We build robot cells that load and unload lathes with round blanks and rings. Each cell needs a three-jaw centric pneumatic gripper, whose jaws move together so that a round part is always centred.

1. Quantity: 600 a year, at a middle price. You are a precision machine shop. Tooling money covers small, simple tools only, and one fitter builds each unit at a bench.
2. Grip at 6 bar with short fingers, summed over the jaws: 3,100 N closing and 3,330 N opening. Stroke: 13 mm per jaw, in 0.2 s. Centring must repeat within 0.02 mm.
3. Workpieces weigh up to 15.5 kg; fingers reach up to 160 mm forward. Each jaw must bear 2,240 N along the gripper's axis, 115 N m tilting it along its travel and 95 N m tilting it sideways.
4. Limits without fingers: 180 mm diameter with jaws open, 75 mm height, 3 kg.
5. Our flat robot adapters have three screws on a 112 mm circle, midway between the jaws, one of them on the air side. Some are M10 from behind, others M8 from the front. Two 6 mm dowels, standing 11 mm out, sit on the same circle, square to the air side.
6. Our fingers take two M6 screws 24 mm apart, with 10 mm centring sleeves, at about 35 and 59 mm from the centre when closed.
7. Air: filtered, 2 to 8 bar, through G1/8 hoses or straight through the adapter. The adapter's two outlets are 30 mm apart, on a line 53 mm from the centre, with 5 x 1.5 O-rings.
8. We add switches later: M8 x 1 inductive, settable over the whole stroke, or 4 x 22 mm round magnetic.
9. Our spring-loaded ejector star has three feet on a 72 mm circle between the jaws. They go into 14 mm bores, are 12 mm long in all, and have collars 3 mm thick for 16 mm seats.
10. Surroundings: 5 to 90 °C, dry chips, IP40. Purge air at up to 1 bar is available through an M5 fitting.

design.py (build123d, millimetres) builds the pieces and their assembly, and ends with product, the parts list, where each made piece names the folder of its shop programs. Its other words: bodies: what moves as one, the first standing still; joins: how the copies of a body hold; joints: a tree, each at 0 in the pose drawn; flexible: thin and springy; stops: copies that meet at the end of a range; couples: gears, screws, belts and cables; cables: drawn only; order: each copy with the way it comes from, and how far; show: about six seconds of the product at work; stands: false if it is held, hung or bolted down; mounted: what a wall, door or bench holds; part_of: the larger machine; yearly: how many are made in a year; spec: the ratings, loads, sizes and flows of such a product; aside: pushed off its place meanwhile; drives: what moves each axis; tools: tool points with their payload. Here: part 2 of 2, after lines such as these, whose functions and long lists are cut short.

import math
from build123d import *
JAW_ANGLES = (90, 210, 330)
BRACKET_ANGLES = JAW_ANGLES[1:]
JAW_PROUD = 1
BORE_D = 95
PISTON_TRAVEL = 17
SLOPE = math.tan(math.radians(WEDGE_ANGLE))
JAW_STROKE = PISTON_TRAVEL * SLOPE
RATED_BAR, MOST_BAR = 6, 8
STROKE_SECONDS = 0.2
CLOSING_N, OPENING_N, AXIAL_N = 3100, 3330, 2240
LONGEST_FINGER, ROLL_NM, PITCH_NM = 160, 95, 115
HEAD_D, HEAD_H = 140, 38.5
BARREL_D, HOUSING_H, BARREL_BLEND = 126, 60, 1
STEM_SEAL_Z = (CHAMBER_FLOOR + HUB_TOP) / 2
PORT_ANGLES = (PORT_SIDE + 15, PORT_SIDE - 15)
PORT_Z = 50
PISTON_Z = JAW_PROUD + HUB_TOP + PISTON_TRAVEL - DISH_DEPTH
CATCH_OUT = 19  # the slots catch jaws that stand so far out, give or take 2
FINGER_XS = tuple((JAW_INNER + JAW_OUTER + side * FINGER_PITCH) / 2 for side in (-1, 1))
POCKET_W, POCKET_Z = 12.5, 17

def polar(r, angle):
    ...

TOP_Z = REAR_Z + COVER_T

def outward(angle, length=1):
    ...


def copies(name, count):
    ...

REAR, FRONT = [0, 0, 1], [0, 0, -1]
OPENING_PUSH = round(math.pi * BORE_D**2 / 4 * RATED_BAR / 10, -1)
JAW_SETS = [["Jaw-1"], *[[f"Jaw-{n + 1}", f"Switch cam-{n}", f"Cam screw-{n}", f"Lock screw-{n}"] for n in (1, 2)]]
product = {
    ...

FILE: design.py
    "bodies": {
        "housing": ["Housing-1"],
        "piston": ["Piston-1", "Wedge-1", "Piston screw-1", "Spring pin-2", "Guide ring-1", "Piston seal-1", "Screw seal-1", *copies("Magnet", 2)],
        **{f"jaw {n}": names for n, names in enumerate(JAW_SETS, 1)},
    },
    "joins": [
        ["Spring pin-1", "Housing-1", "press"],
        ["Spring pin-2", "Wedge-1", "press"],
        ["Centre cover-1", "Housing-1", "snap"],
        *[[name, "Piston-1", "glue"] for name in copies("Magnet", 2)],
        # Thread sealant on the plugs and medium thread locker on the screws; both let go with a key
        *[[name, "Rear cover-1", "glue"] for name in copies("Port plug", 2)],
        ["Piston screw-1", "Wedge-1", "glue"],
        *[[name, "Housing-1", "glue"] for name in copies("Cover screw", 6) + copies("Fixing screw", 4)],
        # Low-strength thread locker, which lets the cams be set anew
        *[join for n in (1, 2) for join in ([f"Cam screw-{n}", f"Jaw-{n + 1}", "glue"], [f"Lock screw-{n}", f"Switch cam-{n}", "glue"])],
    ],
    "joints": [
        {"name": "piston", "type": "slide", "on": "housing", "moves": "piston", "at": [0, 0, JAW_PROUD + STEM_SEAL_Z], "axis": FRONT, "range": [0, PISTON_TRAVEL]},
        *[{"name": f"jaw {n}", "type": "slide", "on": "housing", "moves": f"jaw {n}", "at": [*polar(sum(FINGER_XS) / 2, a), POCKET_Z],
           "axis": outward(a), "range": [0, JAW_STROKE]} for n, a in enumerate(JAW_ANGLES, 1)],
    ],
    "stops": [
        {"joint": "piston", "at": 0, "between": ["Piston-1", "Rear cover-1"]},
        {"joint": "piston", "at": PISTON_TRAVEL, "between": ["Piston-1", "Housing-1"]},
    ],
    "couples": [{"follows": f"jaw {n}", "drive": "piston", "ratio": SLOPE, "between": [f"Jaw-{n}", "Wedge-1"]} for n in (1, 2, 3)],
    "drives": [{"joint": "piston", "by": ["Housing-1", "Piston-1"], "rated": OPENING_PUSH, "peak": round(OPENING_PUSH * MOST_BAR / RATED_BAR, -1),
                "speed": PISTON_TRAVEL / STROKE_SECONDS, "brake": False}],
    # The work is held by the user's fingers, on the centre line in front of this point
    "tools": [{"on": "Housing-1", "at": [0, 0, 0], "payload_kg": 15.5}],
    # Supply: filtered air at 2 to 8 bar from an outside 5/2 valve, through the check valve supplied with the gripper,
    # 230 cm3 a cycle. Port A feeds the room behind the piston and
    # opens; port B feeds the room in front of it and closes. The M5 port purges the guides at 0.5 to 1 bar.
    # Nothing inside is electric: switches (10 to 30 V DC) and their cables are accessories that run outside to the robot.
    "cables": [],
    "order": [
        {"put": ["Housing-1"]},
        {"put": ["Spring pin-1"], "from": REAR, "travel": 15},
        {"put": ["Stem seal-1"], "from": FRONT, "travel": 35},
        {"put": ["Jaw-1"], "from": outward(JAW_ANGLES[0]), "travel": 70},
        *[step for n, a in enumerate(BRACKET_ANGLES, 1) for step in (
            {"group": f"jaw with cam {n}", "steps": [
                {"put": [f"Jaw-{n + 1}"]},
                {"put": [f"Switch cam-{n}"], "from": REAR, "travel": 10},
                {"put": [f"Cam screw-{n}"], "from": outward(a), "travel": 35},
                {"put": [f"Lock screw-{n}"], "from": outward(a), "travel": 35}]},
            {"put": [f"@jaw with cam {n}"], "from": outward(a), "travel": 70})],
        {"group": "wedge", "steps": [
            {"put": ["Wedge-1"]},
            {"put": ["Spring pin-2"], "from": REAR, "travel": 15}]},
        {"put": ["@wedge"], "from": FRONT, "travel": 60, "aside": {name: outward(a, CATCH_OUT + 5.5) for a, names in zip(JAW_ANGLES, JAW_SETS) for name in names}},
        {"put": ["Screw seal-1"], "from": REAR, "travel": 20},
        {"group": "piston", "steps": [
            {"put": ["Piston-1"]},
            {"put": copies("Magnet", 2), "from": FRONT, "travel": 10},
            {"put": ["Piston seal-1"], "from": REAR, "travel": 15},
            {"put": ["Guide ring-1"], "from": FRONT, "travel": 10}]},
        {"put": ["@piston"], "from": REAR, "travel": 20},
        {"put": ["Piston screw-1"], "from": REAR, "travel": 25},
        {"put": ["Cover seal-1", *copies("Feed seal", 2)], "from": REAR, "travel": 10},
        {"put": ["Rear cover-1"], "from": REAR, "travel": 15},
        {"put": [*copies("Cover screw", 6), *copies("Port plug", 2)], "from": REAR, "travel": 20},
        {"put": ["Centre cover-1"], "from": FRONT, "travel": 15},
        *[step for n, a in enumerate(BRACKET_ANGLES, 1) for step in (
            {"put": [f"Sensor bracket-{n}"], "from": outward(a), "travel": 20},
            {"put": [f"Fixing screw-{2 * n - 1}", f"Fixing screw-{2 * n}", f"Clamp screw-{n}"], "from": outward(a), "travel": 25})],
    ],
    "show": [
        {"move": {"piston": PISTON_TRAVEL}, "seconds": 1.2},
        {"move": {"piston": PISTON_TRAVEL / 3}, "seconds": 1.2},
        {"move": {"piston": PISTON_TRAVEL}, "seconds": 1},
        {"move": {"piston": 0}, "seconds": 1.2},
        {"move": {"piston": PISTON_TRAVEL}, "seconds": 0.7},
        {"move": {"piston": 0}, "seconds": 0.7},
    ],
    "stands": False,
    "mounted": ["Housing-1", "Rear cover-1"],
    "part_of": "handling robot",
    "spec": {
        "size": [HEAD_D, None, TOP_Z],
        "grams": 2570,
        "ip": 40,
        "mates": [["Housing-1", "G1/8"], ["Housing-1", "PCD 112"], ["Housing-1", "M10"], ["Housing-1", "M5"], ["Jaw-1", "M6"]],
        # The grip is the sum over the three jaws, which move alike; it is stated on jaw 1
        "work": [{"drive": "piston", "by": "fluid", "out": "jaw 1", "travel": 13, "newtons": OPENING_N, "rated": OPENING_PUSH}],
        "loads": [{"in": "Housing-1", "bar": MOST_BAR},
                  *[{"on": f"Jaw-{n}", "newtons": CLOSING_N / 3, "way": outward(a), "at": [*polar(sum(FINGER_XS) / 2, a), 0]} for n, a in enumerate(JAW_ANGLES, 1)],
                  {"on": "Jaw-1", "newtons": AXIAL_N, "way": FRONT, "at": [*polar(sum(FINGER_XS) / 2, JAW_ANGLES[0]), 0]},
                  *[{"on": "Jaw-1", "newtons": round(1000 * moment / LONGEST_FINGER), "way": outward(JAW_ANGLES[0] + turn),
                     "at": [*polar(sum(FINGER_XS) / 2, JAW_ANGLES[0]), -LONGEST_FINGER]} for moment, turn in ((PITCH_NM, 0), (ROLL_NM, 90))]],
        "flows": [
            {"of": "air", "bar": RATED_BAR, "in": [*polar(BARREL_D / 2 - 3, PORT_ANGLES[0]), JAW_PROUD + PORT_Z],
             "out": [*polar(BORE_D / 3, PORT_ANGLES[0]), PISTON_Z], "open": {"piston": PISTON_TRAVEL}},
            {"of": "air", "bar": RATED_BAR, "in": [*polar(BARREL_D / 2 - 3, PORT_ANGLES[1]), JAW_PROUD + PORT_Z],
             "out": [*polar(BORE_D / 3, PORT_ANGLES[1]), PISTON_Z - PISTON_TRAVEL / 2]},
        ],
    },
}
